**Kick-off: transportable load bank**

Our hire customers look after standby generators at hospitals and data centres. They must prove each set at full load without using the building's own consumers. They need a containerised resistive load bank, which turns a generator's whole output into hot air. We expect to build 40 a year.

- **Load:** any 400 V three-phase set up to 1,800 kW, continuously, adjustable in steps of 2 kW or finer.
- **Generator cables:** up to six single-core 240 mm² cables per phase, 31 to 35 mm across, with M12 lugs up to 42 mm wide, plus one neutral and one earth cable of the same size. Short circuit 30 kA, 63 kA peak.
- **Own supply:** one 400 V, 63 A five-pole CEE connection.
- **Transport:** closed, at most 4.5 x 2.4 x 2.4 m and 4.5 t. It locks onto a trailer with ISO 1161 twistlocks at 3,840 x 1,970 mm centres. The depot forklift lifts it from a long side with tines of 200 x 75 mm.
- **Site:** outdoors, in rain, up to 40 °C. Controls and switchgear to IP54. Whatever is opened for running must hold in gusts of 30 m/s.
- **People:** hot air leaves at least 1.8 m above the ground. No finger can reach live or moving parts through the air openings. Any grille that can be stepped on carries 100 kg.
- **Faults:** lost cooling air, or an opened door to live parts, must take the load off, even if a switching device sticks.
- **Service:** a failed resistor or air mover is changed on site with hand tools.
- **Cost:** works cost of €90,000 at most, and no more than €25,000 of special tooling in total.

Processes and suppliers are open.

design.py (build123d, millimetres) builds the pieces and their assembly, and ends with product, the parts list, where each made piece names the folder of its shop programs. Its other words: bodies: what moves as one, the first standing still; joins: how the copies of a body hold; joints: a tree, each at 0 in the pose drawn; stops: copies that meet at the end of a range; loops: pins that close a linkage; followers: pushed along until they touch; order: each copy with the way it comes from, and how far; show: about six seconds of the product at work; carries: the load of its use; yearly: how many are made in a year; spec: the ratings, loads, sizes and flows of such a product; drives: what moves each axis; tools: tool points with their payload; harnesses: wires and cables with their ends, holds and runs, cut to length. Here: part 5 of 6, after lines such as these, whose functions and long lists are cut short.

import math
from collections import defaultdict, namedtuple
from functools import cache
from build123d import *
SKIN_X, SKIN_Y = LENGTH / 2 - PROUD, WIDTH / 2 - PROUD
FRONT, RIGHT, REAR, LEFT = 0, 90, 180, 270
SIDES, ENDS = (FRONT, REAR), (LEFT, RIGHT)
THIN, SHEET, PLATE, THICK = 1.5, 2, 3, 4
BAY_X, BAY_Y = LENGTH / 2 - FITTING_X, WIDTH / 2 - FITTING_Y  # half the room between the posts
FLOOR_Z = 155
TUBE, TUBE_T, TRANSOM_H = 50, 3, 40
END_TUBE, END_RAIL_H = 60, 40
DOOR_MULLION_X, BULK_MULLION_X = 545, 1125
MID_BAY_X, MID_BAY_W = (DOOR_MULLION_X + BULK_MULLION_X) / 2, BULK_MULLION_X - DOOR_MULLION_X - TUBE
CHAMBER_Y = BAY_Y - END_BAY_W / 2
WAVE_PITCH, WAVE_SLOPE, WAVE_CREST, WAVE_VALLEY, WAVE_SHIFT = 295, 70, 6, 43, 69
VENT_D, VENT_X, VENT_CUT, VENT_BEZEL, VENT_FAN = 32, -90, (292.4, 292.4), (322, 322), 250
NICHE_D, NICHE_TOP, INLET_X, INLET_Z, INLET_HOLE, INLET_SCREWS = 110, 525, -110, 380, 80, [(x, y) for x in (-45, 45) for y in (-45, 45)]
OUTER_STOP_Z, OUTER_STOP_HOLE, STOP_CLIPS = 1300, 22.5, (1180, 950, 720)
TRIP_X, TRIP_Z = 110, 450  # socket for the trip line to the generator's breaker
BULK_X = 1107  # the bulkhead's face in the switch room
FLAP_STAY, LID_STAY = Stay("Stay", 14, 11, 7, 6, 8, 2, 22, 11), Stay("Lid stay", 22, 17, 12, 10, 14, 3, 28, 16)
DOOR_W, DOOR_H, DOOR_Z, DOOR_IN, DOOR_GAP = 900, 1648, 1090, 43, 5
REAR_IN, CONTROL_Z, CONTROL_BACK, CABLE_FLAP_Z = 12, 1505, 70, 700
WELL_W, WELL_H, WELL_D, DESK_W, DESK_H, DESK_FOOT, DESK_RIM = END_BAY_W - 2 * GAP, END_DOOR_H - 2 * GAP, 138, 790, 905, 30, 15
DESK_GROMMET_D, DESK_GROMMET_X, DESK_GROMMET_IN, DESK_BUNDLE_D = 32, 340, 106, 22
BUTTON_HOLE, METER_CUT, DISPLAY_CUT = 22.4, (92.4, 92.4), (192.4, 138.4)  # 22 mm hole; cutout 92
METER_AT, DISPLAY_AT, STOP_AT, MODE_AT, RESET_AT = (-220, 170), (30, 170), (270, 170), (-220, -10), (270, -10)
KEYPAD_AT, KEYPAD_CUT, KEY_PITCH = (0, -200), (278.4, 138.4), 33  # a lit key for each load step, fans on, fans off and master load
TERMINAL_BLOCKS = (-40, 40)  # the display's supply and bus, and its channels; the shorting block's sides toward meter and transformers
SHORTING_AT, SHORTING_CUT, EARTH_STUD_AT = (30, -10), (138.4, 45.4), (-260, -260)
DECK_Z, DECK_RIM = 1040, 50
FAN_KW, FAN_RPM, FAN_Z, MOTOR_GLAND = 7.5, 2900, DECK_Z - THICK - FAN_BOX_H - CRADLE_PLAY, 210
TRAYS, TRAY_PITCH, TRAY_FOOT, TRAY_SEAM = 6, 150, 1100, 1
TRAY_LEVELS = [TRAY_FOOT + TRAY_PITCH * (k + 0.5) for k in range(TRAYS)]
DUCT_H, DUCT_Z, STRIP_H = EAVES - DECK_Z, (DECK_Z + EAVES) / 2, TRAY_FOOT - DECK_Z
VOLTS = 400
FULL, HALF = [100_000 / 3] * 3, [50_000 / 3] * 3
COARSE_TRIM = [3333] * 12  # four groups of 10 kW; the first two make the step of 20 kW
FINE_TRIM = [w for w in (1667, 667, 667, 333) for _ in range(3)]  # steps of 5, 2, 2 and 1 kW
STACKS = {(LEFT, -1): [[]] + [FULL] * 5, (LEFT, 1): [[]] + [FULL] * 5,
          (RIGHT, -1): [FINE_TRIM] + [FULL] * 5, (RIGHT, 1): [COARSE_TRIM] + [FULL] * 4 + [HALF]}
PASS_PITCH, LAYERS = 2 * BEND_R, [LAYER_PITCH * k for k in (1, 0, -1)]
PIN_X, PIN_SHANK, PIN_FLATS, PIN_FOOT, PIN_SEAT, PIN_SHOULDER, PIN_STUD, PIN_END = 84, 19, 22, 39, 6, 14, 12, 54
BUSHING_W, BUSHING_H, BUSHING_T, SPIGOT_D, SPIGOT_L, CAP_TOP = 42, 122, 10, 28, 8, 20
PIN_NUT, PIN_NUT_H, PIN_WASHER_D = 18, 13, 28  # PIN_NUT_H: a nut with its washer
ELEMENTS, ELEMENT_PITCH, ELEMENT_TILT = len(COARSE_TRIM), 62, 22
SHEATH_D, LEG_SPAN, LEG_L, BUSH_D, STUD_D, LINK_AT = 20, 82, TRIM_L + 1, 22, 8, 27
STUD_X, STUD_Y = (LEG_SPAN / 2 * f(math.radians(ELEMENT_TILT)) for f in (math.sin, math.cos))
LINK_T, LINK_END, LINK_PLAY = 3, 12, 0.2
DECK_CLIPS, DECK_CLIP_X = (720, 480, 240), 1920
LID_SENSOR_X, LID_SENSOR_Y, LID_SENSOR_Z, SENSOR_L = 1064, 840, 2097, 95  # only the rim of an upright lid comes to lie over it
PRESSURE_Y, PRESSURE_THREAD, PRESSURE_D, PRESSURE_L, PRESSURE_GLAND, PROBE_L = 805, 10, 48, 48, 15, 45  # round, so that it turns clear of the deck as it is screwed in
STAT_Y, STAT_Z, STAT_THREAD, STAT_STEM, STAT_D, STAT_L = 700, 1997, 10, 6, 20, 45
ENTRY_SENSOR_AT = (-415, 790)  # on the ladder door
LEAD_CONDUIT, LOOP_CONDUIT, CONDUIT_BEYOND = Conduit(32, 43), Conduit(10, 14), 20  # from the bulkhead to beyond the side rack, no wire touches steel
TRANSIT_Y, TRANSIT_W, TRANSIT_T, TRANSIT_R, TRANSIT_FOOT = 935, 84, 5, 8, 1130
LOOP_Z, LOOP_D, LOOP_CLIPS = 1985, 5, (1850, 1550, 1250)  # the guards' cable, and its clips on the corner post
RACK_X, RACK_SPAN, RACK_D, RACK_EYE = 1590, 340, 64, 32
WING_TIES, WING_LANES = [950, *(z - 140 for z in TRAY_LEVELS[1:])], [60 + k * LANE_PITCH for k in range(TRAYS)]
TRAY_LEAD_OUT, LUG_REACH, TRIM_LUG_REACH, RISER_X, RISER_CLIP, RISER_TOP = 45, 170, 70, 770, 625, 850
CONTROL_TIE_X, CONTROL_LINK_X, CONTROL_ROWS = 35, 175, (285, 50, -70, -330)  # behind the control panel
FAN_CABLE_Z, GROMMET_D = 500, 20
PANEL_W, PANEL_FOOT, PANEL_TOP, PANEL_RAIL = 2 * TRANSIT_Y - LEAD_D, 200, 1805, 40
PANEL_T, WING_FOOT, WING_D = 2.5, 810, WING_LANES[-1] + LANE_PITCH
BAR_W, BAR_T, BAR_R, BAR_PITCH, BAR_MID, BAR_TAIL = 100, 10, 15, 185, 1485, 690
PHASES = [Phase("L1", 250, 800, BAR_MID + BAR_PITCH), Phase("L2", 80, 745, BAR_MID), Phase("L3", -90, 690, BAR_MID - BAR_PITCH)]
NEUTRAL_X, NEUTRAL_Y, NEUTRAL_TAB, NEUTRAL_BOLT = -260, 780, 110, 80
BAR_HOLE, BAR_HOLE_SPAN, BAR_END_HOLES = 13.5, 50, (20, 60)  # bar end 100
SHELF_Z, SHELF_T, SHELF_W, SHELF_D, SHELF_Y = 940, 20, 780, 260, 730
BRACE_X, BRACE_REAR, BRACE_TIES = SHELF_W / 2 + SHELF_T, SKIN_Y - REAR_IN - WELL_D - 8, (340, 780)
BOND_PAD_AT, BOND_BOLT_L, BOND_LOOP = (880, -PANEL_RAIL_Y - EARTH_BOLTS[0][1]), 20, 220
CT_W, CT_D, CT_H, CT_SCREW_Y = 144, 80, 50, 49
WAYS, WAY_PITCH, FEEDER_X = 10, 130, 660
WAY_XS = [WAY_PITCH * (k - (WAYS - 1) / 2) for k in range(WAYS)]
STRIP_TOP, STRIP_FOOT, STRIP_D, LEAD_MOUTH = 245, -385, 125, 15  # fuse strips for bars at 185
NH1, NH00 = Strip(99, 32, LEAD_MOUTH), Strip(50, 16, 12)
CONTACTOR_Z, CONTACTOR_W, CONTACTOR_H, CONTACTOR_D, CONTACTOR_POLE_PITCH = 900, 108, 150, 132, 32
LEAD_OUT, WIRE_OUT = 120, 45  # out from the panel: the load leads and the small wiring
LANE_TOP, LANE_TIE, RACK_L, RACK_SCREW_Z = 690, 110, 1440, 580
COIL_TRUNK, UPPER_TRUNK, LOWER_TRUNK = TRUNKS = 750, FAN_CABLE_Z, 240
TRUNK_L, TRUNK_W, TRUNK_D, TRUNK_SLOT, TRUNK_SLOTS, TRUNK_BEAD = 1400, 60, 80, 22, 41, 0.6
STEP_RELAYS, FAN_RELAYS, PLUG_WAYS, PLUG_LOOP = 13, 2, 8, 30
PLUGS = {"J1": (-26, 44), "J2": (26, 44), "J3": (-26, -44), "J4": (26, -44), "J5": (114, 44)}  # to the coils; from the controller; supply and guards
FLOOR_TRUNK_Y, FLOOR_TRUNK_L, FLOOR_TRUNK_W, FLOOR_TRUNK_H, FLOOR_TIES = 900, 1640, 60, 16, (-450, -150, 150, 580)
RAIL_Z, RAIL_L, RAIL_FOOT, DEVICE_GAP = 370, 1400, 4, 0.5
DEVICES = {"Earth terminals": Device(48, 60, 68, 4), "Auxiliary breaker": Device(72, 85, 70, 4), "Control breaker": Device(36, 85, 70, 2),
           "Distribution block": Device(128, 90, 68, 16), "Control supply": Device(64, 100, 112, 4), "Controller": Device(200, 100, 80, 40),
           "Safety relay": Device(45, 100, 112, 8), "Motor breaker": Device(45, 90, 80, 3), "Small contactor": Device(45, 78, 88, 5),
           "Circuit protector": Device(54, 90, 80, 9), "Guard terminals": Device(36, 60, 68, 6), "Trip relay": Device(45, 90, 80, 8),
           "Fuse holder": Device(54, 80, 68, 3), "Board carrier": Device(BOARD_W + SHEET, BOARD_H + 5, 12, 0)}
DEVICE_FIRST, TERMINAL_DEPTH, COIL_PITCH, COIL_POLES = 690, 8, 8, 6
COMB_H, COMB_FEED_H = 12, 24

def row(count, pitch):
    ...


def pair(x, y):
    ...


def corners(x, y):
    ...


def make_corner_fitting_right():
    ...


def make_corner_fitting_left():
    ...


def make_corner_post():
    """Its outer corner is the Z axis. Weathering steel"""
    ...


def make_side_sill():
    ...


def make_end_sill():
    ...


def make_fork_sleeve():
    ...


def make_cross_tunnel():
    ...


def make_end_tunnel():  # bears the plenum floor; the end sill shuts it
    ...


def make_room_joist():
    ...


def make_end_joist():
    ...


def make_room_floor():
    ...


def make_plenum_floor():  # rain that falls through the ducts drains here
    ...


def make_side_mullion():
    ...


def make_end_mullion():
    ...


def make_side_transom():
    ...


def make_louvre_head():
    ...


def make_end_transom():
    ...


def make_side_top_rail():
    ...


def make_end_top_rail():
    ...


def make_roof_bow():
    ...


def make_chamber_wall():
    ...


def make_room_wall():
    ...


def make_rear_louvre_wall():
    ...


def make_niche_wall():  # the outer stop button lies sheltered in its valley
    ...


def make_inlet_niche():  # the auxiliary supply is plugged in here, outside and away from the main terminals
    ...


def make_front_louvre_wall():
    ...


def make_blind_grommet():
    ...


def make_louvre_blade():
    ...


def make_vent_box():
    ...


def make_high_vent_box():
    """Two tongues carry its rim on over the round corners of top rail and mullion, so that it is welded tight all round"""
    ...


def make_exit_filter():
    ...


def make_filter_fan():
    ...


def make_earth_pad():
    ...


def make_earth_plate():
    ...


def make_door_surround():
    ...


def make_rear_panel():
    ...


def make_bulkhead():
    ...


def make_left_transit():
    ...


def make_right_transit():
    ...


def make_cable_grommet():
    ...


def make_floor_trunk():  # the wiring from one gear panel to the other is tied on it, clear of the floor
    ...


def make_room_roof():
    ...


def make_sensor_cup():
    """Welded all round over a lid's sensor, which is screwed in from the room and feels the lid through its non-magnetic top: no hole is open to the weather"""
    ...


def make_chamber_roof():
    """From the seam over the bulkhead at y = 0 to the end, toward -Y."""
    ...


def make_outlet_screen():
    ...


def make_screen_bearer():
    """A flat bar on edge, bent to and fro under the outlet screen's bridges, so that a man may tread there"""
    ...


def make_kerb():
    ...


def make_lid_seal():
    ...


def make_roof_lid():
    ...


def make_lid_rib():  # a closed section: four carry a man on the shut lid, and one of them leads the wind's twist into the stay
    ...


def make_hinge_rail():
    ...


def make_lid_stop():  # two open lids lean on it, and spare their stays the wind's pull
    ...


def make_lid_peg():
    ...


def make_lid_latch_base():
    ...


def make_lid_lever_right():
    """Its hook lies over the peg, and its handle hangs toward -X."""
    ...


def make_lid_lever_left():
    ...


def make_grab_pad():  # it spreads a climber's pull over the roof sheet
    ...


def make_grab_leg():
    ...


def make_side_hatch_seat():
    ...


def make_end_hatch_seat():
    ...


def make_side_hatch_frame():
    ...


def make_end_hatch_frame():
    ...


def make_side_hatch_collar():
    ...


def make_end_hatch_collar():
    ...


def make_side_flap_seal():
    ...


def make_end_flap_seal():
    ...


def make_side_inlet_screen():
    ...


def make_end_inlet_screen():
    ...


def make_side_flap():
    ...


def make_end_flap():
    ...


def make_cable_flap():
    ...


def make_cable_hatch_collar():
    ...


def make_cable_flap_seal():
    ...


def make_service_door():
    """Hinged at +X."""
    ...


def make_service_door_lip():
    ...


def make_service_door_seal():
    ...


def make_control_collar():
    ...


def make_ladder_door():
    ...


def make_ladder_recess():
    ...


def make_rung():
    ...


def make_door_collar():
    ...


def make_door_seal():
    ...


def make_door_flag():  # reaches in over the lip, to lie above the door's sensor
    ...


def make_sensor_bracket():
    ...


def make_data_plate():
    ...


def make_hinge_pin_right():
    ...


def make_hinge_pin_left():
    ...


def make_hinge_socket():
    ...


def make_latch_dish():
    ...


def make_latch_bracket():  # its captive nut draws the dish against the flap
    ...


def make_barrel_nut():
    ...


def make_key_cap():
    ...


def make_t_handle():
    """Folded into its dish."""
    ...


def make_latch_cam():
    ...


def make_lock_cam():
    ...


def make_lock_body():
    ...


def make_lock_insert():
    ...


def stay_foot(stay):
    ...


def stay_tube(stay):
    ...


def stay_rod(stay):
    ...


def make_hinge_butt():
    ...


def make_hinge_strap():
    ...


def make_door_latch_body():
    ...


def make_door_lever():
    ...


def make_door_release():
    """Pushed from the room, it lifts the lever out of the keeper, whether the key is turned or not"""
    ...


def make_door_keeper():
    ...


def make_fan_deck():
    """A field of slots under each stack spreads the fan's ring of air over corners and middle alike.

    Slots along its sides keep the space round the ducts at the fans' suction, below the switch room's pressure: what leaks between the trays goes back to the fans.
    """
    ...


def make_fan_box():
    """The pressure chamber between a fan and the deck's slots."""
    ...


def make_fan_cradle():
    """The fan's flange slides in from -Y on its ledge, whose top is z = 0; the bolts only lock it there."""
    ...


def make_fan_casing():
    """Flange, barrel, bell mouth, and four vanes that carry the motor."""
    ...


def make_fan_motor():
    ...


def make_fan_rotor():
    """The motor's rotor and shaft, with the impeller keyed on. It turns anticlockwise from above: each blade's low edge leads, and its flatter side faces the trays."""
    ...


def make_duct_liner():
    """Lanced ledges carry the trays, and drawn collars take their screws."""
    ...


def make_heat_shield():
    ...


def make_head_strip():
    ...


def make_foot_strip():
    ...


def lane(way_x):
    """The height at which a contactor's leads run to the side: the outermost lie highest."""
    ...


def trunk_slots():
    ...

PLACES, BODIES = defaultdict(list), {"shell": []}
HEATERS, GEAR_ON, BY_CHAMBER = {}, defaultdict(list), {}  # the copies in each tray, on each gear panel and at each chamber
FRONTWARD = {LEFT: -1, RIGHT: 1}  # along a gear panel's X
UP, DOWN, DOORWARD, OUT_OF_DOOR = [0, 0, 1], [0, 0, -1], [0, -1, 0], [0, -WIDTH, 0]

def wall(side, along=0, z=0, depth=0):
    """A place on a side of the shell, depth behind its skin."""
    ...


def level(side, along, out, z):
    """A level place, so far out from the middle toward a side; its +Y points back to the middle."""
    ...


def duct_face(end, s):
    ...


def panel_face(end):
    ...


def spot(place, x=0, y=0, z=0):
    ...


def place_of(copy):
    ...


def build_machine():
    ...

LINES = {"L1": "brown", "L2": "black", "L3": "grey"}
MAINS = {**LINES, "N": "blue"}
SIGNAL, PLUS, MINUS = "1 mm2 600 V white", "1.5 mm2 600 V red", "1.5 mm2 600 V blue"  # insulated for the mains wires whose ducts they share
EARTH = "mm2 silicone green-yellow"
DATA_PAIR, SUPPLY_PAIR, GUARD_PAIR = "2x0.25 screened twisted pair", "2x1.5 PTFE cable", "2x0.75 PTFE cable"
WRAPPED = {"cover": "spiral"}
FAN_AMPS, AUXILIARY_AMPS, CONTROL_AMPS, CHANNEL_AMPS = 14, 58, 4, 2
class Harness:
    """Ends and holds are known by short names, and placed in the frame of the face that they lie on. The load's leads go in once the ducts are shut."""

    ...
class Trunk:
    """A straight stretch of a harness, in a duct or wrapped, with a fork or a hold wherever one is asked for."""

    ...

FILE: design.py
class PanelWiring:
    """The three ducts of a gear panel, a riser beside them at each side, and the drops to its devices."""

    def __init__(self, loom, end):
        self.loom, self.end, self.face = loom, end, panel_face(end)
        self.ducts = {z: Trunk(loom, self.face, (0, z, WIRE_OUT), (1, 0, 0), duct) for z, duct in zip(TRUNKS, GEAR_ON[end, "Wiring duct"])}
        self.risers = {side: Trunk(loom, self.face, (side * RISER_X, 0, WIRE_OUT), (0, 1, 0)) for side in (-1, 1)}

    def drop(self, key, x, z, duct, *corners):
        slot = min(trunk_slots(), key=lambda u: abs(u - x))
        self.loom.run(key, *corners, spot(self.face, slot, duct + math.copysign(TRUNK_W / 2 + 4, z - duct), WIRE_OUT), self.ducts[duct].fork(slot))
        return key

    def terminals(self, copy, top, group=0, poles=None):
        """The upper or lower terminals of a device on the rail, or one group of so many poles."""
        size, up = DEVICES[copy.rpartition("-")[0]], 1 if top else -1
        key, pitch = f"{copy} {'top' if top else 'foot'}" + f" {group + 1}" * bool(poles), size.w / size.poles
        if key not in self.loom.ends:
            x = (self.face.inverse() * place_of(copy)).position.X + (row(size.poles // poles, poles * pitch)[group] if poles else 0)
            z = RAIL_Z + up * (size.h / 2 - TERMINAL_DEPTH)
            self.drop(self.loom.end(key, copy, "ferrule", self.face, (x, z, WIRE_OUT), (0, up, 0), pitch=round(pitch, 2)), x, z, UPPER_TRUNK if top else LOWER_TRUNK)
        return key

    def coil(self, way_no):
        """A load contactor's small terminals: two of its 24 V control input, two of its break contact, two of its 230 V coil."""
        copy, x, z = GEAR_ON[self.end, "Load contactor"][way_no], WAY_XS[way_no], CONTACTOR_Z - CONTACTOR_H / 2 + TERMINAL_DEPTH
        if (key := f"{copy} coil") not in self.loom.ends:
            self.drop(self.loom.end(key, copy, "ferrule", self.face, (x, z, WIRE_OUT), (0, -1, 0), pitch=COIL_PITCH), x, z, COIL_TRUNK)
        return key

    def plug(self, number):
        copy, ref = GEAR_ON[self.end, "Relay board"][0], f"J{number}"
        key, (x, z, _) = f"{copy} {ref}", spot(self.face.inverse() * place_of(copy), *PLUGS[ref])
        if key not in self.loom.ends:
            self.loom.ends[key] = {"board": copy, "ref": ref, "keyed": "coding pins"}
            self.drop(key, x, z, UPPER_TRUNK if z > RAIL_Z else LOWER_TRUNK, spot(self.face, x, z + math.copysign(PLUG_LOOP, z - RAIL_Z), WIRE_OUT + PLUG_LOOP))
        return key

    def board(self, plug, pin):
        """A pin of the relay board; past the eighth, the count goes on in the next plug."""
        return f"{self.plug(plug + (pin - 1) // PLUG_WAYS)}.{(pin - 1) % PLUG_WAYS + 1}"

    def finish(self):
        for z, duct in self.ducts.items():
            for side in {COIL_TRUNK: [-1], UPPER_TRUNK: [-1, 1], LOWER_TRUNK: [-FRONTWARD[self.end]]}[z]:
                self.loom.run(duct.forks[max(duct.forks, key=lambda x: side * x)], self.risers[side].fork(z), **WRAPPED)
        for trunk in (*self.ducts.values(), *self.risers.values()):
            trunk.finish()


def wing_tie(loom, end, at):
    """These ties go on as soon as the gear panels are bolted, before the bar ducts hide them."""
    return loom.hold(panel_face(end), at, (0, 1, 0), tie=GEAR_ON[end, "Gear panel"][0], after=GEAR_ON[RIGHT, "panel bolts"][-1])


def into_chamber(loom, end, s, z, conduit):
    """Through the transit, then in a conduit through the side rack, at the height z; gives the first and the last hold."""
    def hold(x, **how):
        return loom.hold(wall(end), (s * TRANSIT_Y, z, x - SKIN_X), (0, 0, 1), **how)

    sealed = hold(BULK_X - TRANSIT_T / 2, by=BY_CHAMBER[end, s, "transit"])
    near, far = hold(BULK_X + CONDUIT_BEYOND), hold(RACK_X + RACK_SPAN / 2 + CONDUIT_BEYOND)
    loom.run(sealed, near)
    loom.run(near, *(hold(RACK_X + x, by=BY_CHAMBER[end, s, "rack"]) for x in row(2, RACK_SPAN)), far, cover=f"conduit {conduit.bore}")
    return sealed, far


def lead_to_tray(loom, end, s, k, height, *start):
    """From the start, at a height on the gear panel, up its wing and into the chamber; gives the last stations before the tray at level k."""
    panel, z, u, out = panel_face(end), TRAY_LEVELS[k], -s * TRANSIT_Y, WING_LANES[k]
    ties = [wing_tie(loom, end, (u, WING_TIES[n], out)) for n in sorted({0, k // 2, k})]
    near, far = into_chamber(loom, end, s, z, LEAD_CONDUIT)
    loom.run(*start, spot(panel, u, height, out), *ties, spot(panel, u, z, out), near)
    return [far, spot(duct_face(end, s), s * (TRANSIT_Y - CHAMBER_Y), z, TRAY_LEAD_OUT)]


def wire_trim_tray(loom, s, start):
    """One lead drops off to the upper stud of each element; gives their lugs."""
    face, z = duct_face(RIGHT, s), TRAY_LEVELS[0]
    stations, elements = lead_to_tray(loom, RIGHT, s, 0, UPPER_TRUNK, start), HEATERS[RIGHT, s, z]
    for x, copy in list(zip(row(ELEMENTS, ELEMENT_PITCH), elements))[::-s]:
        loom.end(copy, copy, "ring M8", face, (x + STUD_X, z + STUD_Y, LINK_AT + LINK_T), (0.8 * s * TRIM_LUG_REACH, -STUD_Y, 0), (0, 0, 1))
        fork = loom.hold(face, (x + STUD_X + s * TRIM_LUG_REACH, z, TRAY_LEAD_OUT), (-s, 0, 0))
        loom.run(*stations, fork)
        loom.run(fork, copy)
        stations = [fork]
    return [f"{copy}.1" for copy in elements]


def wire_way(end, s, k, way_no):
    """Fuse strip, contactor and the tray at level k."""
    panel, u, reach = panel_face(end), WAY_XS[way_no], CONTACTOR_H / 2 - TERMINAL_DEPTH
    strip, contactor, rack = GEAR_ON[end, "Fuse strip"][way_no], GEAR_ON[end, "Load contactor"][way_no], GEAR_ON[end, "Lead rack"][0]
    tag, amps = contactor.rpartition("-")[2], sum(STACKS[end, s][k]) / VOLTS / math.sqrt(3)
    feed, leads = Harness(f"Way {tag} feed"), Harness(f"Way {tag} leads")
    feed.run(feed.end("fuses", strip, "ferrule", panel, (u, BAR_MID + STRIP_FOOT + TERMINAL_DEPTH, LEAD_OUT), (0, -1, 0), pitch=NH1.pole_pitch),
             feed.end("contactor", contactor, "ferrule", panel, (u, CONTACTOR_Z + reach, LEAD_OUT), (0, 1, 0), pitch=CONTACTOR_POLE_PITCH))
    feed.phases(f"F{tag}", 50, amps, "fuses", "contactor")
    leads.end("contactor", contactor, "ferrule", panel, (u, CONTACTOR_Z - reach, LEAD_OUT), (0, -1, 0), pitch=CONTACTOR_POLE_PITCH)
    ties = [leads.hold(panel, (-s * (x + LANE_TIE), lane(u), LEAD_OUT), (-s, 0, 0), tie=rack) for x in sorted({abs(u), WAY_XS[-1]})]
    face, z = duct_face(end, s), TRAY_LEVELS[k]
    fork = leads.hold(face, (s * (PIN_X + LUG_REACH), z, TRAY_LEAD_OUT), (-s, 0, 0))
    leads.run(*lead_to_tray(leads, end, s, k, lane(u), "contactor", spot(panel, u, lane(u), LEAD_OUT), *ties, spot(panel, -s * RISER_X, lane(u), LEAD_OUT)), fork)
    for pole, ((line, colour), y, nuts) in enumerate(zip(LINES.items(), LAYERS, HEATERS[end, s, z]), 1):
        lug = (s * (PIN_X + PIN_STUD / 2), z + y, CAP_TOP + PIN_NUT_H)
        when = {"after": nuts} if k == TRAYS - 1 else {}  # the top tray lies close under the rail, and gets its lugs on the bench
        leads.run(fork, leads.end(line, nuts, f"ring M{PIN_STUD}", face, lug, (s * LUG_REACH, -y, 0), (0, 0, 1), **when))
        leads.wire(f"K{tag}_{line}", f"50 mm2 silicone {colour}", amps, f"contactor.{pole}", f"{line}.1")
    feed.finish()
    leads.finish()


def wire_large_steps(gear):
    """Gives the control inputs of each step's contactors: two full trays make 200 kW; on the right a full and a half tray are left over."""
    ways = {}
    for s in (-1, 1):
        stack = STACKS[gear.end, s]
        for k, way_no in zip((k for k, watts in enumerate(stack) if watts in (FULL, HALF)), range(WAYS)[::s]):
            wire_way(gear.end, s, k, way_no)
            ways[way_no] = stack[k]
    full, half = ([gear.coil(n) for n in range(WAYS) if ways[n] == kind] for kind in (FULL, HALF))
    return [[f"{coil}.1" for coil in coils] for coils in (*(full[n:n + 2] for n in range(0, len(full), 2)), half) if coils]


def wire_returns(gear):
    """The contactors' small terminals take two wires each, and minus loops from one to the next. The load contactors' break contacts lie in series."""
    small, large = [gear.terminals(copy, False) for copy in GEAR_ON[gear.end, "Small contactor"]], [gear.coil(n) for n in range(WAYS)]
    gear.loom.wire("GND", MINUS, CHANNEL_AMPS, gear.board(5, 6), *(f"{end}.4" for end in small[::-1]))
    gear.loom.wire("GND", MINUS, 0.1, gear.board(5, 7), *(f"{end}.2" for end in large))
    nets = [f"OFF{copy.rpartition('-')[2]}" for copy in GEAR_ON[gear.end, "Load contactor"]]
    for net, a, b in zip(nets[1:], large[1:], large):
        gear.loom.wire(net, SIGNAL, 0.02, f"{a}.4", f"{b}.3")


def wire_feeder(gear, to, mm2, amps):
    """From the strip at the bars' tail down the front riser."""
    strip, side, foot = GEAR_ON[gear.end, "feeder"][0], FRONTWARD[gear.end], BAR_MID + STRIP_FOOT
    gear.loom.end(strip, strip, "ferrule", gear.face, (side * FEEDER_X, foot + TERMINAL_DEPTH, LEAD_OUT), (0, -1, 0), pitch=NH00.pole_pitch)
    gear.loom.run(strip, spot(gear.face, side * FEEDER_X, foot - 70, LEAD_OUT), spot(gear.face, side * RISER_X, foot - 140, WIRE_OUT), gear.risers[side].fork(RISER_TOP))
    gear.loom.phases(strip.split()[0].upper(), mm2, amps, strip, to)


def wire_small_steps(gear):
    """Comb, fuse holders, contactors and the two trim trays; gives each step's coil terminals."""
    loom, comb, coils = gear.loom, "Comb bar-1", []
    x, z, _ = (gear.face.inverse() * place_of(comb) * Pos(0, COMB_FEED_H)).position
    gear.drop(loom.end(comb, comb, "ferrule", gear.face, (x, z, WIRE_OUT), (0, 1, 0), pitch=18), x, z, UPPER_TRUNK)
    wire_feeder(gear, comb, 25, sum(FINE_TRIM + COARSE_TRIM) / VOLTS / math.sqrt(3))
    switches = zip(GEAR_ON[RIGHT, "Fuse holder"], GEAR_ON[RIGHT, "Small contactor"][FAN_RELAYS:])
    for s in (-1, 1):
        watts = STACKS[RIGHT, s][0]
        lugs = wire_trim_tray(loom, s, gear.risers[-s].fork(UPPER_TRUNK))
        for first, (holder, contactor) in zip(range(0, len(watts), 3), switches):
            amps, name = watts[first] * math.sqrt(3) / VOLTS, f"TRIM{len(coils) + 1}"
            top, foot = gear.terminals(contactor, True), gear.terminals(contactor, False)
            loom.phases(f"F{name}", 4, amps, gear.terminals(holder, False), foot)
            for pole, (line, colour) in enumerate(LINES.items()):
                loom.wire(f"{name}_{line}", f"4 mm2 silicone {colour}", amps, f"{top}.{pole + 1}", lugs[first + pole])
            coils.append([f"{top}.4"])
    fine = len(FINE_TRIM) // 3
    return [*coils[:fine], coils[fine] + coils[fine + 1], *coils[fine + 2:]]


def wire_fans(gear):
    """Breaker, contactor and motor of both chambers; gives the coil terminals."""
    loom, end, coils = gear.loom, gear.end, []
    for k, s in enumerate((-1, 1)):
        motor, contactor = BY_CHAMBER[end, s, "motor"], GEAR_ON[end, "Small contactor"][k]
        top, foot, name = gear.terminals(contactor, True), gear.terminals(contactor, False), f"FAN{motor[-1]}"
        loom.end(motor, motor, "screw", place_of(motor), (0, MOTOR_GLAND, FAN_CABLE_Z - FAN_Z), (0, 1, 0), pitch=4)
        grommet = loom.hold(place_of(BY_CHAMBER[end, s, "grommet"]), (0, 0, 0), (0, 0, 1), by=BY_CHAMBER[end, s, "grommet"])
        loom.run(gear.ducts[UPPER_TRUNK].fork(-s * CHAMBER_Y), grommet, motor, cover="sleeve")
        loom.phases(f"Q{name}", 2.5, FAN_AMPS, gear.terminals(GEAR_ON[end, "Motor breaker"][k], False), foot)
        loom.phases(name, 2.5, FAN_AMPS, top, motor)
        loom.wire("PE", f"2.5 {EARTH}", 0, f"{gear.terminals(GEAR_ON[end, 'Earth terminals'][0], True)}.{k + 1}", f"{motor}.4")
        coils.append([f"{top}.4"])
    return coils

def wire_guards(gear, s, first):
    """A chamber's switches in series, from the first guard terminal given to the next; the return core loops through their third terminals. The ladder door's is in the nearest chamber's chain."""
    loom, end, panel, face = gear.loom, gear.end, gear.face, duct_face(gear.end, s)
    u, out, side, low = -s * (PANEL_W / 2 - PANEL_T - LOOP_D / 2), WING_LANES[-1], s * (TRANSIT_Y - CHAMBER_Y), DECK_Z + STRIP_H / 2

    def switch(what, at, leaves, **when):
        copy = BY_CHAMBER[end, s, what]
        return loom.end(copy, copy, "screw", place_of(copy), at, leaves, (0, 1, 0), pitch=4, **when)

    heat, lid = switch("heat", (0, 0, STAT_L), (0, 0, 1)), switch("lid", (0, 0, -SENSOR_L), (0, 0, -1))
    door = switch("door", (s * 14, 0, STRIP_H / 2), (s, 0, 0))
    pressure = switch("pressure", (0, 0, PRESSURE_L), (0, 0, 1), after=BY_CHAMBER[end, s, "pressure"])  # before the trays stand over it
    ties = [wing_tie(loom, end, (u, z, out)) for z in (WING_TIES[0], *WING_TIES[1::2])]
    indoors, lower = loom.hold(panel, (u, PANEL_TOP + 60, out), (0, 1, 0)), loom.hold(face, (side - s * 55, low, 85), (-s, 0, 0))
    near, far = into_chamber(loom, end, s, LOOP_Z, LOOP_CONDUIT)
    clip, thick = (RISER_CLIP, 20) if -s == FRONTWARD[end] else (RISER_TOP, LOOP_D)  # the feeder comes down the front riser
    gear.risers[-s].fork(clip, (0, 0, thick / 2 - WIRE_OUT), by="tape", on=GEAR_ON[end, "Gear panel"][0])
    loom.run(gear.risers[-s].fork(RISER_TOP), spot(panel, u, RISER_TOP + 50, out), *ties, indoors)
    loom.run(indoors, spot(panel, -s * STAT_Y, STAT_Z, 50), heat)
    loom.run(indoors, spot(panel, u, LOOP_Z, out), spot(panel, -s * TRANSIT_Y, LOOP_Z, 20), near)
    loom.run(indoors, spot(place_of(lid), z=-SENSOR_L - 70), lid)
    post, x, depth = BY_CHAMBER[end, s, "post"], s * (BAY_Y - LOOP_D / 2), 10 - END_TUBE
    clips = [loom.hold(wall(end), (x, z, depth), (0, -1, 0), by="tape", on=post) for z in LOOP_CLIPS]
    top, foot = ([spot(wall(end), x, z, d) for d in (depth - 60, depth)] for z in (LOOP_Z - 40, TRAY_FOOT + 20))
    loom.run(far, spot(face, side, LOOP_Z), *top, *clips, *foot[::-1], lower)
    loom.run(lower, spot(place_of(pressure), z=PRESSURE_L + 34), pressure)
    along_deck = [loom.hold(level(end, s * y, DECK_CLIP_X, DECK_Z), (0, 0, LOOP_D / 2), (-s, 0, 0), by="tape", on=BY_CHAMBER[end, s, "deck"]) for y in DECK_CLIPS]
    loom.run(lower, *along_deck, door)
    chain = [heat, lid, pressure, door]
    if (end, s, "entry") in BY_CHAMBER:
        chain.insert(0, entry := switch("entry", (0, 0, -SENSOR_L), (0, 0, -1)))
        jamb = loom.hold(wall(FRONT), (-DOOR_MULLION_X, DOOR_Z + ENTRY_SENSOR_AT[1], -TUBE - LOOP_D), (1, 0, 0), by="tape", on="Side mullion-1")
        loom.run(indoors, jamb, spot(place_of(entry), -40, 0, -SENSOR_L - 30), spot(place_of(entry), z=-SENSOR_L - 30), entry)
    for n, (a, b) in enumerate(zip([gear.terminals(GEAR_ON[end, "Guard terminals"][0], True), *chain], chain)):
        go, back = (2, 3) if a in chain else (first, first + 1)
        loom.cable(GUARD_PAIR, a, b, {f"GUARD{heat[-1]}_{n}": (go, 1), f"GUARD{heat[-1]}_BACK": (back, 2 if b == chain[-1] else 3)})


def wire_control_panel(loom, floor):
    """A branch under each row of devices, a service loop across the well, a branch behind the transformers, and down the left brace to the floor; gives the ends by piece."""
    face, back, ends = place_of("Control panel-1"), -14, defaultdict(list)
    rows = {height: Trunk(loom, face, (0, height, back), (1, 0, 0)) for height in CONTROL_ROWS}
    under = {"Power meter": METER_CUT[1], "Touch display": DISPLAY_CUT[1], "Step keypad": KEYPAD_CUT[1], "Shorting block": SHORTING_CUT[1],
             **dict.fromkeys(("Stop button", "Mode selector", "Push button", "Buzzer", "Data socket"), BUTTON_HOLE)}
    for piece, high in under.items():
        for copy in GEAR_ON[REAR, piece]:
            x, y, _ = (round(v) for v in (face.inverse() * place_of(copy)).position)
            branch = rows[max(height for height in rows if height < y)]
            for u in TERMINAL_BLOCKS if piece in ("Touch display", "Shorting block") else [0]:
                key = f"{piece} {len(ends[piece]) + 1}"
                ends[piece].append(loom.end(key, copy, "ferrule", place_of(copy), (u, -high / 2, back), (0, -1, 0), pitch=4 if high == BUTTON_HOLE else 6))
                loom.run(key, branch.fork(x + u))
    loom.run(loom.end("panel earth", "Earth stud-1", "ring M6", face, (*EARTH_STUD_AT, -SHEET), (0, -2, -1), (0, 0, -1)), rows[min(rows)].fork(EARTH_STUD_AT[0]))
    rows[max(rows)].fork(CONTROL_TIE_X, (0, 0, 10), by="tape", on="Control panel-1")
    for upper, lower in zip(CONTROL_ROWS, CONTROL_ROWS[1:]):
        loom.run(rows[upper].fork(CONTROL_LINK_X), rows[lower].fork(CONTROL_LINK_X), **WRAPPED)
    x, y, _ = place_of("Desk grommet-1").position
    shelf = Trunk(loom, Pos(), (0, y, SHELF_Z + SHELF_T + CT_H / 2), (1, 0, 0))
    for n, phase in enumerate(PHASES, 1):
        copy = f"Current transformer-{n}"
        ends["Current transformer"].append(loom.end(copy, copy, "ferrule", place_of(copy), (0, CT_D / 2, CT_H / 2), (0, 1, 0), pitch=20))
        loom.run(copy, shelf.fork(phase.x))
    bolt = GEAR_ON[REAR, "neutral bolts"][1]
    loom.run(loom.end("neutral", bolt, "ring M12", place_of(bolt), (0, 0, 0), (0, 1, 0), (0, 0, 1)), shelf.fork(NEUTRAL_X + BAR_HOLE_SPAN / 2))
    feed, low, deep = CONTROL_ROWS[1], 80 - WELL_H / 2, CONTROL_BACK - DESK_GROMMET_IN
    clip = loom.hold(face, (-DESK_GROMMET_X, feed - 90, back), (0, -1, 0), by="tape", on="Control panel-1")
    grommet = loom.hold(place_of("Desk grommet-1"), (0, 0, 0), (0, 0, -1), by="Desk grommet-1")
    loom.run(rows[feed].fork(METER_AT[0]), spot(face, -DESK_GROMMET_X, feed, back), clip, *(spot(face, *at, deep) for at in pair(DESK_GROMMET_X, low)), grommet, shelf.fork(round(x)), **WRAPPED)
    ties = [loom.hold(Pos(), ((DESK_BUNDLE_D - SHELF_W) / 2, FLOOR_TRUNK_Y, z), DOWN, tie="Bar brace-1") for z in BRACE_TIES[::-1]]
    loom.run(shelf.fork(round(x)), spot(Pos(), x, y, SHELF_Z - 20), *ties, floor.fork(round(x)), **WRAPPED)
    sensor = GEAR_ON[REAR, "flap sensor"][0]
    loom.end(sensor, sensor, "screw", place_of(sensor), (0, 0, -SENSOR_L), (0, 0, -1), (0, 1, 0), pitch=4)
    loom.run(sensor, spot(place_of(sensor), z=-SENSOR_L - 30), ties[-1])
    for trunk in (shelf, *rows.values()):
        trunk.finish()
    return ends


def wire_auxiliary_supply(left, right, floor):
    """Inlet, breaker and distribution block; from there the four fan breakers and the two control breakers. The first of these feeds the control supply and the filter fan."""
    loom, inlet, block_, fan = left.loom, "Supply inlet-1", "Distribution block-1", "Filter fan-1"
    x, y, _ = place_of(inlet).position
    loom.run(loom.end(inlet, inlet, "ferrule", place_of(inlet), (0, 1 - INLET_HOLE / 2, FLOOR_TRUNK_Y - y), (0, -1, 0), pitch=9), floor.fork(round(x)))
    loom.end(fan, fan, "ferrule", place_of(fan), (VENT_FAN / 2, 60, 90), (1, 0, 0), (0, 1, 0), pitch=12)
    loom.run(fan, spot(place_of(fan), VENT_FAN, 60, 90), left.risers[FRONTWARD[LEFT]].fork(UPPER_TRUNK))
    incoming, *outlets = (left.terminals(block_, top, group, 4) for top, group in ((True, 3), (True, 1), (True, 0), (False, 1), (False, 0), (False, 3), (False, 2)))
    loom.phases("INLET", 16, AUXILIARY_AMPS, inlet, left.terminals("Auxiliary breaker-1", False), lines=MAINS)
    loom.phases("AUX", 16, AUXILIARY_AMPS, left.terminals("Auxiliary breaker-1", True), incoming, lines=MAINS)
    for outlet, breaker in zip(outlets, (gear.terminals(copy, True) for gear in (left, right) for copy in GEAR_ON[gear.end, "Motor breaker"])):
        loom.phases("AUX", 10, FAN_AMPS, outlet, breaker)
    for n, (outlet, breaker) in enumerate(zip(outlets[-2:], GEAR_ON[LEFT, "Control breaker"]), 1):
        for pole, line, pin in ((1, f"L{n}", n), (2, "N", 4)):
            loom.wire(f"AUX_{line}", f"10 mm2 silicone {MAINS[line]}", 2, f"{outlet}.{pin}", f"{left.terminals(breaker, False)}.{pole}")
    fused, supply = (left.terminals(copy, True) for copy in ("Control breaker-1", "Control supply-1"))
    for pole, line in enumerate(("L1", "N"), 1):
        loom.wire(f"CONTROL_{line}", f"1.5 mm2 600 V {MAINS[line]}", 2, f"{fused}.{pole}", f"{supply}.{pole}")
    loom.cable(SUPPLY_PAIR, fused, fan, {"CONTROL_L1": (1, 1), "CONTROL_N": (2, 2)}, 0.8, (MAINS["L1"], MAINS["N"]))
    earths = [gear.terminals(GEAR_ON[gear.end, "Earth terminals"][0], False) for gear in (left, right)]
    loom.wire("PE", f"16 {EARTH}", 0, f"{inlet}.5", f"{earths[0]}.1")
    loom.wire("PE", f"10 {EARTH}", 0, f"{earths[0]}.2", f"{earths[1]}.2")
    loom.wire("PE", f"1.5 {EARTH}", 0, f"{left.terminals('Earth terminals-1', True)}.3", f"{supply}.3")
    bolt = GEAR_ON[REAR, "earth bolt"][0]
    corner = spot(place_of(bolt), 90, 0, 5)
    loom.run(loom.end("earth bar", bolt, "ring M8", place_of(bolt), (0, 0, 0), (1, 0, 0), (0, 0, 1)), corner, [corner[0], FLOOR_TRUNK_Y, corner[2]], floor.fork(corner[0]))
    loom.wire("PE", f"16 {EARTH}", 0, f"{earths[0]}.3", "earth bar.1")


def wire_bond(end):
    """120 mm2 from a gear panel to the shell: enough for 30 kA over 0.3 s. It goes on before the small wiring crosses it."""
    panel, pad = GEAR_ON[end, "panel bolts"][0], GEAR_ON[end, "pad bolt"][0]
    bond = Harness(f"Panel bond {ENDS.index(end) + 1}", after=pad)
    bond.end("panel", panel, "ring M8", place_of(panel), (0, 0, 0), (FRONTWARD[end], 0, 0), (0, 0, 1), mm2=120)  # tubular lug 120-8
    bond.end("pad", pad, "ring M10", place_of(pad), (0, 0, 0), (0, -1, 0), (0, 0, 1))
    bond.run("panel", spot(place_of(panel), FRONTWARD[end] * BOND_LOOP, 0, 10), spot(place_of(pad), 0, -BOND_LOOP, 10), "pad")
    bond.wire("PE", f"120 {EARTH}", 0, "panel.1", "pad.1")
    bond.finish()


def wire_desk(loom, desk):
    """Supply and bus loop on from the display through the keypad to the meter. The display reads the selector, sounds the buzzer and lights the reset button."""
    (display, channels), (keypad,), (meter,), (mode,) = (desk[piece] for piece in ("Touch display", "Step keypad", "Power meter", "Mode selector"))
    for a, b in ((display, keypad), (keypad, meter)):
        loom.wire("DESK", PLUS, 0.5, f"{a}.5", f"{b}.1")
        loom.wire("GND", MINUS, 0.5, f"{a}.6", f"{b}.2")
        loom.cable(DATA_PAIR, a, b, {"BUS_A": (7, 3), "BUS_B": (8, 4)})
    for pin, net in enumerate(("MODE", "LOCAL", "REMOTE"), 1):
        loom.wire(net, SIGNAL, 0.01, f"{channels}.{pin}", f"{mode}.{pin}")
    for net, pin, end, pole in (("ALARM", 4, desk["Buzzer"][0], 1), ("LAMP", 6, desk["Push button"][0], 5)):
        loom.wire(net, SIGNAL, 0.02, f"{channels}.{pin}", f"{end}.{pole}")
        loom.wire("GND", MINUS, 0.02, f"{channels}.{pin + 1}", f"{end}.{pole + 1}")


def wire_outer_stop(loom, floor):
    """Down the valley of its wall, and round the niche, where the trip socket's pair joins it, to the floor."""
    copy, rear, behind = GEAR_ON[REAR, "outer stop"][0], wall(REAR, MID_BAY_X), -NICHE_D - PANEL_T - 5
    loom.end(copy, copy, "ferrule", place_of(copy), (0, -BUTTON_HOLE / 2, -14), (0, -1, 0), pitch=6)
    clips = [loom.hold(rear, (0, z, -WAVE_VALLEY - 4), (0, -1, 0), by="tape", on="Niche wall-1") for z in STOP_CLIPS]
    over = [spot(rear, 0, NICHE_TOP + 20, depth) for depth in (-WAVE_VALLEY - 4, behind)]
    niche = loom.hold(rear, (0, INLET_Z, behind), (0, -1, 0), by="tape", on="Inlet niche-1")
    loom.run(copy, *clips, *over, niche, floor.fork(50 - MID_BAY_X), cover="sleeve")
    trip = loom.end("trip", "Trip socket-1", "ferrule", place_of("Trip socket-1"), (-BUTTON_HOLE / 2, 0, -20), (-1, 0, 0), (0, 1, 0), pitch=6)
    loom.run(trip, spot(rear, 0, TRIP_Z, behind - 10), niche)
    return copy


def wire_safety(left, right, desk, outer_stop):
    """Both stop buttons open the first relay, which feeds the fans' relays and the second. All guards open the second, which feeds the steps' relays and the load contactors' coils.

    A relay has its supply, its loop and its reset on the upper terminals, and four contacts on the lower.
    """
    loom = left.loom
    (stop, stop_contacts), (guard, guard_contacts), (plus, minus) = ([left.terminals(copy, top) for top in (True, False)] for copy in (*GEAR_ON[LEFT, "Safety relay"], "Circuit protector-1"))
    loop = [f"{stop}.3", *(f"{end}.{pole}" for end in (outer_stop, desk["Stop button"][0]) for pole in (1, 2)), f"{stop}.4"]
    for n in range(0, len(loop), 2):
        loom.wire(f"STOP{n // 2 + 1}", SIGNAL, 0.05, *loop[n:n + 2])
    near, far = (gear.terminals(GEAR_ON[gear.end, "Guard terminals"][0], False) for gear in (left, right))
    loom.cable(GUARD_PAIR, guard, near, {"GUARD1_0": (3, 1), "GUARD4_BACK": (4, 6)})
    sensor = GEAR_ON[REAR, "flap sensor"][0]  # the cable flap's switch lies between the two panels' chains
    loom.cable(GUARD_PAIR, left.terminals("Guard terminals-1", True), sensor, {"GUARD_FLAP": (5, 1), "GUARD4_BACK": (6, 3)})
    loom.cable(GUARD_PAIR, sensor, far, {"GUARD3_0": (2, 1), "GUARD4_BACK": (3, 4)})
    loom.wire("STOP_RELAY", PLUS, 0.1, f"{plus}.4", f"{stop}.1")
    contacts = [("SAFE", stop_contacts, 5, f"{guard}.1")]
    for k, (gear, relay) in enumerate(((left, stop), (right, guard))):
        loom.cable(GUARD_PAIR, stop if relay == stop else left.terminals("Trip relay-1", False), desk["Push button"][0], {f"RESET{2 * k + pole}": (4 + pole, 2 * k + pole) for pole in (1, 2)})
        loom.wire("GND", MINUS, 0.1, f"{minus}.{4 + k}", f"{relay}.2")
        loom.wire("GND", MINUS, CHANNEL_AMPS, f"{minus}.{6 + k}", gear.board(5, 5))
        contacts += [(f"FANS{k + 1}>+24V", stop_contacts, 2 * k + 1, gear.board(5, 3)), (f"STEPS{k + 1}>READY", guard_contacts, 2 * k + 1, gear.board(5, 1))]
    for channel, (net, relay, pole, load) in enumerate(contacts, 5):
        loom.wire(f"CHANNEL{channel - 1}", PLUS, CHANNEL_AMPS, f"{plus}.{channel}", f"{relay}.{pole}")
        loom.wire(net, PLUS, CHANNEL_AMPS, f"{relay}.{pole + 1}", load)
    for pole, line in enumerate(("L2", "N")):
        size = f"1.5 mm2 600 V {MAINS[line]}"
        loom.wire(f"COILS_{line}", size, 1, f"{left.terminals('Control breaker-2', True)}.{pole + 1}", f"{guard_contacts}.{5 + 2 * pole}")
        loom.wire(f"READY_{line}", size, 1, f"{guard_contacts}.{6 + 2 * pole}", *(f"{gear.coil(n)}.{5 + pole}" for gear in (left, right) for n in range(WAYS)))


def wire_trip(left, right):
    """The trip socket holds the undervoltage release of the generator's breaker while the guards' relay is in (first coil), or the contactors of all load steps are out (second coil).

    A welded contactor thus trips the generator as soon as a guard or stop button opens, and the second coil's other contact bars the reset.
    The upper terminals are the coils' (the fifth doubles the fourth); the lower are the trip contacts (1, 2), the reset contact (3, 5) and a through terminal (4, 6).
    """
    loom, guard = left.loom, left.terminals("Safety relay-2", True)
    coils, contacts = (left.terminals("Trip relay-1", top) for top in (True, False))
    inputs, power = (left.terminals("Controller-1", top, 0, PLUG_WAYS) for top in (True, False))
    loom.wire("READY", PLUS, 0.02, left.board(5, 2), f"{coils}.1")
    loom.wire("GND", MINUS, 0.02, left.board(5, 8), f"{coils}.2")
    loom.wire("LOGIC", PLUS, 0.02, f"{power}.3", f"{coils}.3")
    trims = enumerate(GEAR_ON[RIGHT, "Small contactor"][FAN_RELAYS:])
    pins = [f"{right.terminals(copy, top)}.5" for n, copy in trims for top in (n % 2 == 0, n % 2 == 1)]  # down through one contactor, up through the next
    loop = [right.board(5, 8), *pins, f"{right.coil(WAYS - 1)}.3"]
    loom.wire("GND", MINUS, 0.02, *loop[:2])
    for n in range(2, len(loop), 2):
        loom.wire(f"OFF{2 * WAYS + n // 2}", SIGNAL, 0.02, *loop[n:n + 2])
    loom.wire(f"OFF{WAYS + 1}", SIGNAL, 0.02, f"{right.coil(0)}.4", f"{left.coil(WAYS - 1)}.3")
    loom.wire("OFF1", SIGNAL, 0.02, f"{left.coil(0)}.4", f"{coils}.4")
    loom.wire("OFF1", SIGNAL, 0.02, f"{coils}.5", f"{inputs}.1")
    loom.wire("RESET", SIGNAL, 0.05, f"{guard}.5", f"{contacts}.3")
    loom.wire("RESET4", SIGNAL, 0.05, f"{guard}.6", f"{contacts}.4")
    loom.cable(SUPPLY_PAIR, contacts, "trip", {"TRIP1": (1, 1), "TRIP2": (2, 2)}, 1)


def wire_controller(left, desk, relays):
    """24 V through the protector's channels, the serial lines and the cables to both relay boards, whose relays in use are given."""
    loom, supply, display = left.loom, left.terminals("Control supply-1", False), desk["Touch display"][0]
    plus, minus = (left.terminals("Circuit protector-1", top) for top in (True, False))
    serial, remote, bus = (left.terminals("Controller-1", True, n, PLUG_WAYS) for n in (4, 3, 2))
    power, *drivers = (left.terminals("Controller-1", False, n, PLUG_WAYS) for n in range(5))
    loom.wire("SUPPLY", PLUS, CONTROL_AMPS, f"{supply}.1", f"{plus}.1")
    loom.wire("GND", MINUS, CONTROL_AMPS, f"{supply}.3", f"{minus}.1")
    for pole, net, end in ((2, "LOGIC", power), (3, "DESK", display)):
        loom.wire(net, PLUS, 1, f"{plus}.{pole}", f"{end}.1")
        loom.wire("GND", MINUS, 1, f"{minus}.{pole}", f"{end}.2")
    for k, (gear, in_use) in enumerate(relays.items()):
        lines = {**{f"IN{n}": divmod(n - 1, PLUG_WAYS) for n in in_use}, "READY": (1, PLUG_WAYS - 1)}
        for n in (0, 1):
            loom.cable("8x0.14 cable", drivers[2 * k + n], gear.plug(3 + n), {net: (pin + 1, pin + 1) for net, (plug, pin) in lines.items() if plug == n})
        wire_returns(gear)
    loom.cable("3x0.25 screened cable", serial, desk["Data socket"][0], {"TXD": (1, 1), "RXD": (2, 2), "SG": (3, 3)})
    loom.cable(DATA_PAIR, remote, desk["Data socket"][1], {"REMOTE_A": (1, 1), "REMOTE_B": (2, 2)})
    loom.cable(DATA_PAIR, bus, display, {"BUS_A": (1, 3), "BUS_B": (2, 4)})


def wire_meter(left, desk):
    """The transformers reach the meter through the shorting block, whose bridge goes to the panel's earth stud."""
    loom, fuses, (meter,), (onward, shorting) = left.loom, GEAR_ON[LEFT, "Fuse holder"][0], desk["Power meter"], desk["Shorting block"]
    wire_feeder(left, left.terminals(fuses, True), 4, 0.1)
    loom.wire("V_N", "1.5 mm2 600 V blue", 0.1, "neutral.1", f"{meter}.8")
    loom.cable("3x1 PTFE cable", left.terminals(fuses, False), meter, {f"V_{line}": (n, 4 + n) for n, line in enumerate(LINES, 1)}, colours=LINES.values())
    for n, ((line, colour), transformer) in enumerate(zip(LINES.items(), desk["Current transformer"])):
        for pole in (1, 2):
            loom.wire(f"I_{line}_S{pole}", f"2.5 mm2 {colour}", 5, f"{transformer}.{pole}", f"{shorting}.{2 * n + pole}")
            loom.wire(f"M_{line}_S{pole}", f"2.5 mm2 {colour}", 5, f"{onward}.{2 * n + pole}", f"{meter}.{8 + 2 * n + pole}")
    loom.wire("PE", f"2.5 {EARTH}", 0, f"{left.terminals('Earth terminals-1', True)}.4", "panel earth.1", f"{shorting}.7")


def wire_machine():
    loom, relays = Harness("Auxiliaries and controls", after=BY_CHAMBER[LEFT, 1, "entry"]), {}
    floor = Trunk(loom, Pos(), (0, FLOOR_TRUNK_Y, FLOOR_Z + FLOOR_TRUNK_H + 17), (1, 0, 0))
    for x in FLOOR_TIES:  # the bundle is thinner beyond the control panel's branch
        floor.fork(x, (0, 0, -6 if x > -SHELF_W / 2 else 0), tie="Floor trunk-1", after=GEAR_ON[RIGHT, "panel bolts"][-1])
    left, right = panels = [PanelWiring(loom, end) for end in ENDS]
    for gear in panels:
        side = FRONTWARD[gear.end]
        loom.run(floor.fork(side * (FLOOR_TRUNK_L / 2 + 50)), spot(gear.face, -side * RISER_X, floor.origin.Z, WIRE_OUT), gear.risers[-side].fork(LOWER_TRUNK), **WRAPPED)
        steps = wire_large_steps(gear) + (wire_small_steps(gear) if gear is right else [])
        relays[gear] = {**dict(enumerate(steps, 1)), **dict(enumerate(wire_fans(gear), STEP_RELAYS + 1))}
        for n, coils in relays[gear].items():
            loom.wire(f"COIL{n}", PLUS, 0.13 * len(coils), gear.board(1, n), *coils)
        wire_guards(gear, -1, 1)
        wire_guards(gear, 1, 3)
        wire_bond(gear.end)
    wire_auxiliary_supply(left, right, floor)
    desk = wire_control_panel(loom, floor)
    wire_desk(loom, desk)
    wire_controller(left, desk, relays)
    wire_safety(left, right, desk, wire_outer_stop(loom, floor))
    wire_trip(left, right)
    wire_meter(left, desk)
    for part in (left, right, floor, loom):
        part.finish()


def copies(piece, shape):
    return [place * shape for place in PLACES[piece]]


build_machine()
wire_machine()

if __name__ == "__main__":
    assembly = Compound(children=[
        *copies("Corner fitting right", make_corner_fitting_right()),  # Corner fitting right
        *copies("Corner fitting left", make_corner_fitting_left()),  # Corner fitting left
        *copies("Corner post", make_corner_post()),  # Corner post
        *copies("Side sill", make_side_sill()),  # Side sill
        *copies("End sill", make_end_sill()),  # End sill
        *copies("Fork sleeve", make_fork_sleeve()),  # Fork sleeve
        *copies("Cross tunnel", make_cross_tunnel()),  # Cross tunnel
        *copies("End tunnel", make_end_tunnel()),  # End tunnel
        *copies("Room joist", make_room_joist()),  # Room joist
        *copies("End joist", make_end_joist()),  # End joist
        *copies("Room floor", make_room_floor()),  # Room floor
        *copies("Plenum floor", make_plenum_floor()),  # Plenum floor
        *copies("Side mullion", make_side_mullion()),  # Side mullion
        *copies("End mullion", make_end_mullion()),  # End mullion
        *copies("Side transom", make_side_transom()),  # Side transom
        *copies("Louvre head", make_louvre_head()),  # Louvre head
        *copies("End transom", make_end_transom()),  # End transom
        *copies("Side top rail", make_side_top_rail()),  # Side top rail
        *copies("End top rail", make_end_top_rail()),  # End top rail
        *copies("Roof bow", make_roof_bow()),  # Roof bow
        *copies("Chamber wall", make_chamber_wall()),  # Chamber wall
        *copies("Room wall", make_room_wall()),  # Room wall
        *copies("Rear louvre wall", make_rear_louvre_wall()),  # Rear louvre wall
        *copies("Niche wall", make_niche_wall()),  # Niche wall
        *copies("Inlet niche", make_inlet_niche()),  # Inlet niche
        *copies("Front louvre wall", make_front_louvre_wall()),  # Front louvre wall
        *copies("Blind grommet", make_blind_grommet()),  # Blind grommet
        *copies("Louvre blade", make_louvre_blade()),  # Louvre blade
        *copies("Vent box", make_vent_box()),  # Vent box
        *copies("High vent box", make_high_vent_box()),  # High vent box
        *copies("Exit filter", make_exit_filter()),  # Exit filter
        *copies("Filter fan", make_filter_fan()),  # Filter fan
        *copies("Earth pad", make_earth_pad()),  # Earth pad
        *copies("Earth plate", make_earth_plate()),  # Earth plate
        *copies("Door surround", make_door_surround()),  # Door surround
        *copies("Rear panel", make_rear_panel()),  # Rear panel
        *copies("Bulkhead", make_bulkhead()),  # Bulkhead
        *copies("Left transit", make_left_transit()),  # Left transit
        *copies("Right transit", make_right_transit()),  # Right transit
        *copies("Cable grommet", make_cable_grommet()),  # Cable grommet
        *copies("Floor trunk", make_floor_trunk()),  # Floor trunk
        *copies("Room roof", make_room_roof()),  # Room roof
        *copies("Sensor cup", make_sensor_cup()),  # Sensor cup
        *copies("Chamber roof", make_chamber_roof()),  # Chamber roof
        *copies("Outlet screen", make_outlet_screen()),  # Outlet screen
        *copies("Screen bearer", make_screen_bearer()),  # Screen bearer
        *copies("Kerb", make_kerb()),  # Kerb
        *copies("Lid seal", make_lid_seal()),  # Lid seal
        *copies("Roof lid", make_roof_lid()),  # Roof lid
        *copies("Lid rib", make_lid_rib()),  # Lid rib
        *copies("Hinge rail", make_hinge_rail()),  # Hinge rail
        *copies("Lid stop", make_lid_stop()),  # Lid stop
        *copies("Lid peg", make_lid_peg()),  # Lid peg
        *copies("Lid latch base", make_lid_latch_base()),  # Lid latch base
        *copies("Lid lever right", make_lid_lever_right()),  # Lid lever right
        *copies("Lid lever left", make_lid_lever_left()),  # Lid lever left
        *copies("Grab pad", make_grab_pad()),  # Grab pad
        *copies("Grab leg", make_grab_leg()),  # Grab leg
        *copies("Side hatch seat", make_side_hatch_seat()),  # Side hatch seat
        *copies("End hatch seat", make_end_hatch_seat()),  # End hatch seat
        *copies("Side hatch frame", make_side_hatch_frame()),  # Side hatch frame
        *copies("End hatch frame", make_end_hatch_frame()),  # End hatch frame
        *copies("Side hatch collar", make_side_hatch_collar()),  # Side hatch collar
        *copies("End hatch collar", make_end_hatch_collar()),  # End hatch collar
        *copies("Side flap seal", make_side_flap_seal()),  # Side flap seal
        *copies("End flap seal", make_end_flap_seal()),  # End flap seal
        *copies("Side inlet screen", make_side_inlet_screen()),  # Side inlet screen
        *copies("End inlet screen", make_end_inlet_screen()),  # End inlet screen
        *copies("Side flap", make_side_flap()),  # Side flap
        *copies("End flap", make_end_flap()),  # End flap
        *copies("Cable flap", make_cable_flap()),  # Cable flap
        *copies("Cable hatch collar", make_cable_hatch_collar()),  # Cable hatch collar
        *copies("Cable flap seal", make_cable_flap_seal()),  # Cable flap seal
        *copies("Service door", make_service_door()),  # Service door
        *copies("Service door lip", make_service_door_lip()),  # Service door lip
        *copies("Service door seal", make_service_door_seal()),  # Service door seal
        *copies("Control collar", make_control_collar()),  # Control collar
        *copies("Ladder door", make_ladder_door()),  # Ladder door
        *copies("Ladder recess", make_ladder_recess()),  # Ladder recess
        *copies("Rung", make_rung()),  # Rung
        *copies("Data plate", make_data_plate()),  # Data plate
        *copies("Door collar", make_door_collar()),  # Door collar
        *copies("Door seal", make_door_seal()),  # Door seal
        *copies("Door flag", make_door_flag()),  # Door flag
        *copies("Sensor bracket", make_sensor_bracket()),  # Sensor bracket
        *copies("Hinge pin right", make_hinge_pin_right()),  # Hinge pin right
        *copies("Hinge pin left", make_hinge_pin_left()),  # Hinge pin left
        *copies("Hinge socket", make_hinge_socket()),  # Hinge socket
        *copies("Stay foot", stay_foot(FLAP_STAY)),  # Stay foot
        *copies("Lid stay foot", stay_foot(LID_STAY)),  # Lid stay foot
        *copies("Stay tube", stay_tube(FLAP_STAY)),  # Stay tube
        *copies("Lid stay tube", stay_tube(LID_STAY)),  # Lid stay tube
        *copies("Stay rod", stay_rod(FLAP_STAY)),  # Stay rod
        *copies("Lid stay rod", stay_rod(LID_STAY)),  # Lid stay rod
        *copies("Latch dish", make_latch_dish()),  # Latch dish
        *copies("Latch bracket", make_latch_bracket()),  # Latch bracket
        *copies("Key cap", make_key_cap()),  # Key cap
        *copies("T handle", make_t_handle()),  # T handle
        *copies("Latch cam", make_latch_cam()),  # Latch cam
        *copies("Lock body", make_lock_body()),  # Lock body
        *copies("Lock insert", make_lock_insert()),  # Lock insert
        *copies("Lock cam", make_lock_cam()),  # Lock cam
        *copies("Barrel nut", make_barrel_nut()),  # Barrel nut
        *copies("Hinge butt", make_hinge_butt()),  # Hinge butt
        *copies("Hinge strap", make_hinge_strap()),  # Hinge strap
        *copies("Door latch body", make_door_latch_body()),  # Door latch body
        *copies("Door lever", make_door_lever()),  # Door lever
        *copies("Door release", make_door_release()),  # Door release
        *copies("Door keeper", make_door_keeper()),  # Door keeper
        *copies("Fan deck", make_fan_deck()),  # Fan deck
        *copies("Fan box", make_fan_box()),  # Fan box
        *copies("Fan cradle", make_fan_cradle()),  # Fan cradle
        *copies("Fan casing", make_fan_casing()),  # Fan casing
        *copies("Fan motor", make_fan_motor()),  # Fan motor
        *copies("Fan rotor", make_fan_rotor()),  # Fan rotor
        *copies("Duct liner", make_duct_liner()),  # Duct liner

        *copies("Heat shield", make_heat_shield()),  # Heat shield
        *copies("Head strip", make_head_strip()),  # Head strip
        *copies("Foot strip", make_foot_strip()),  # Foot strip
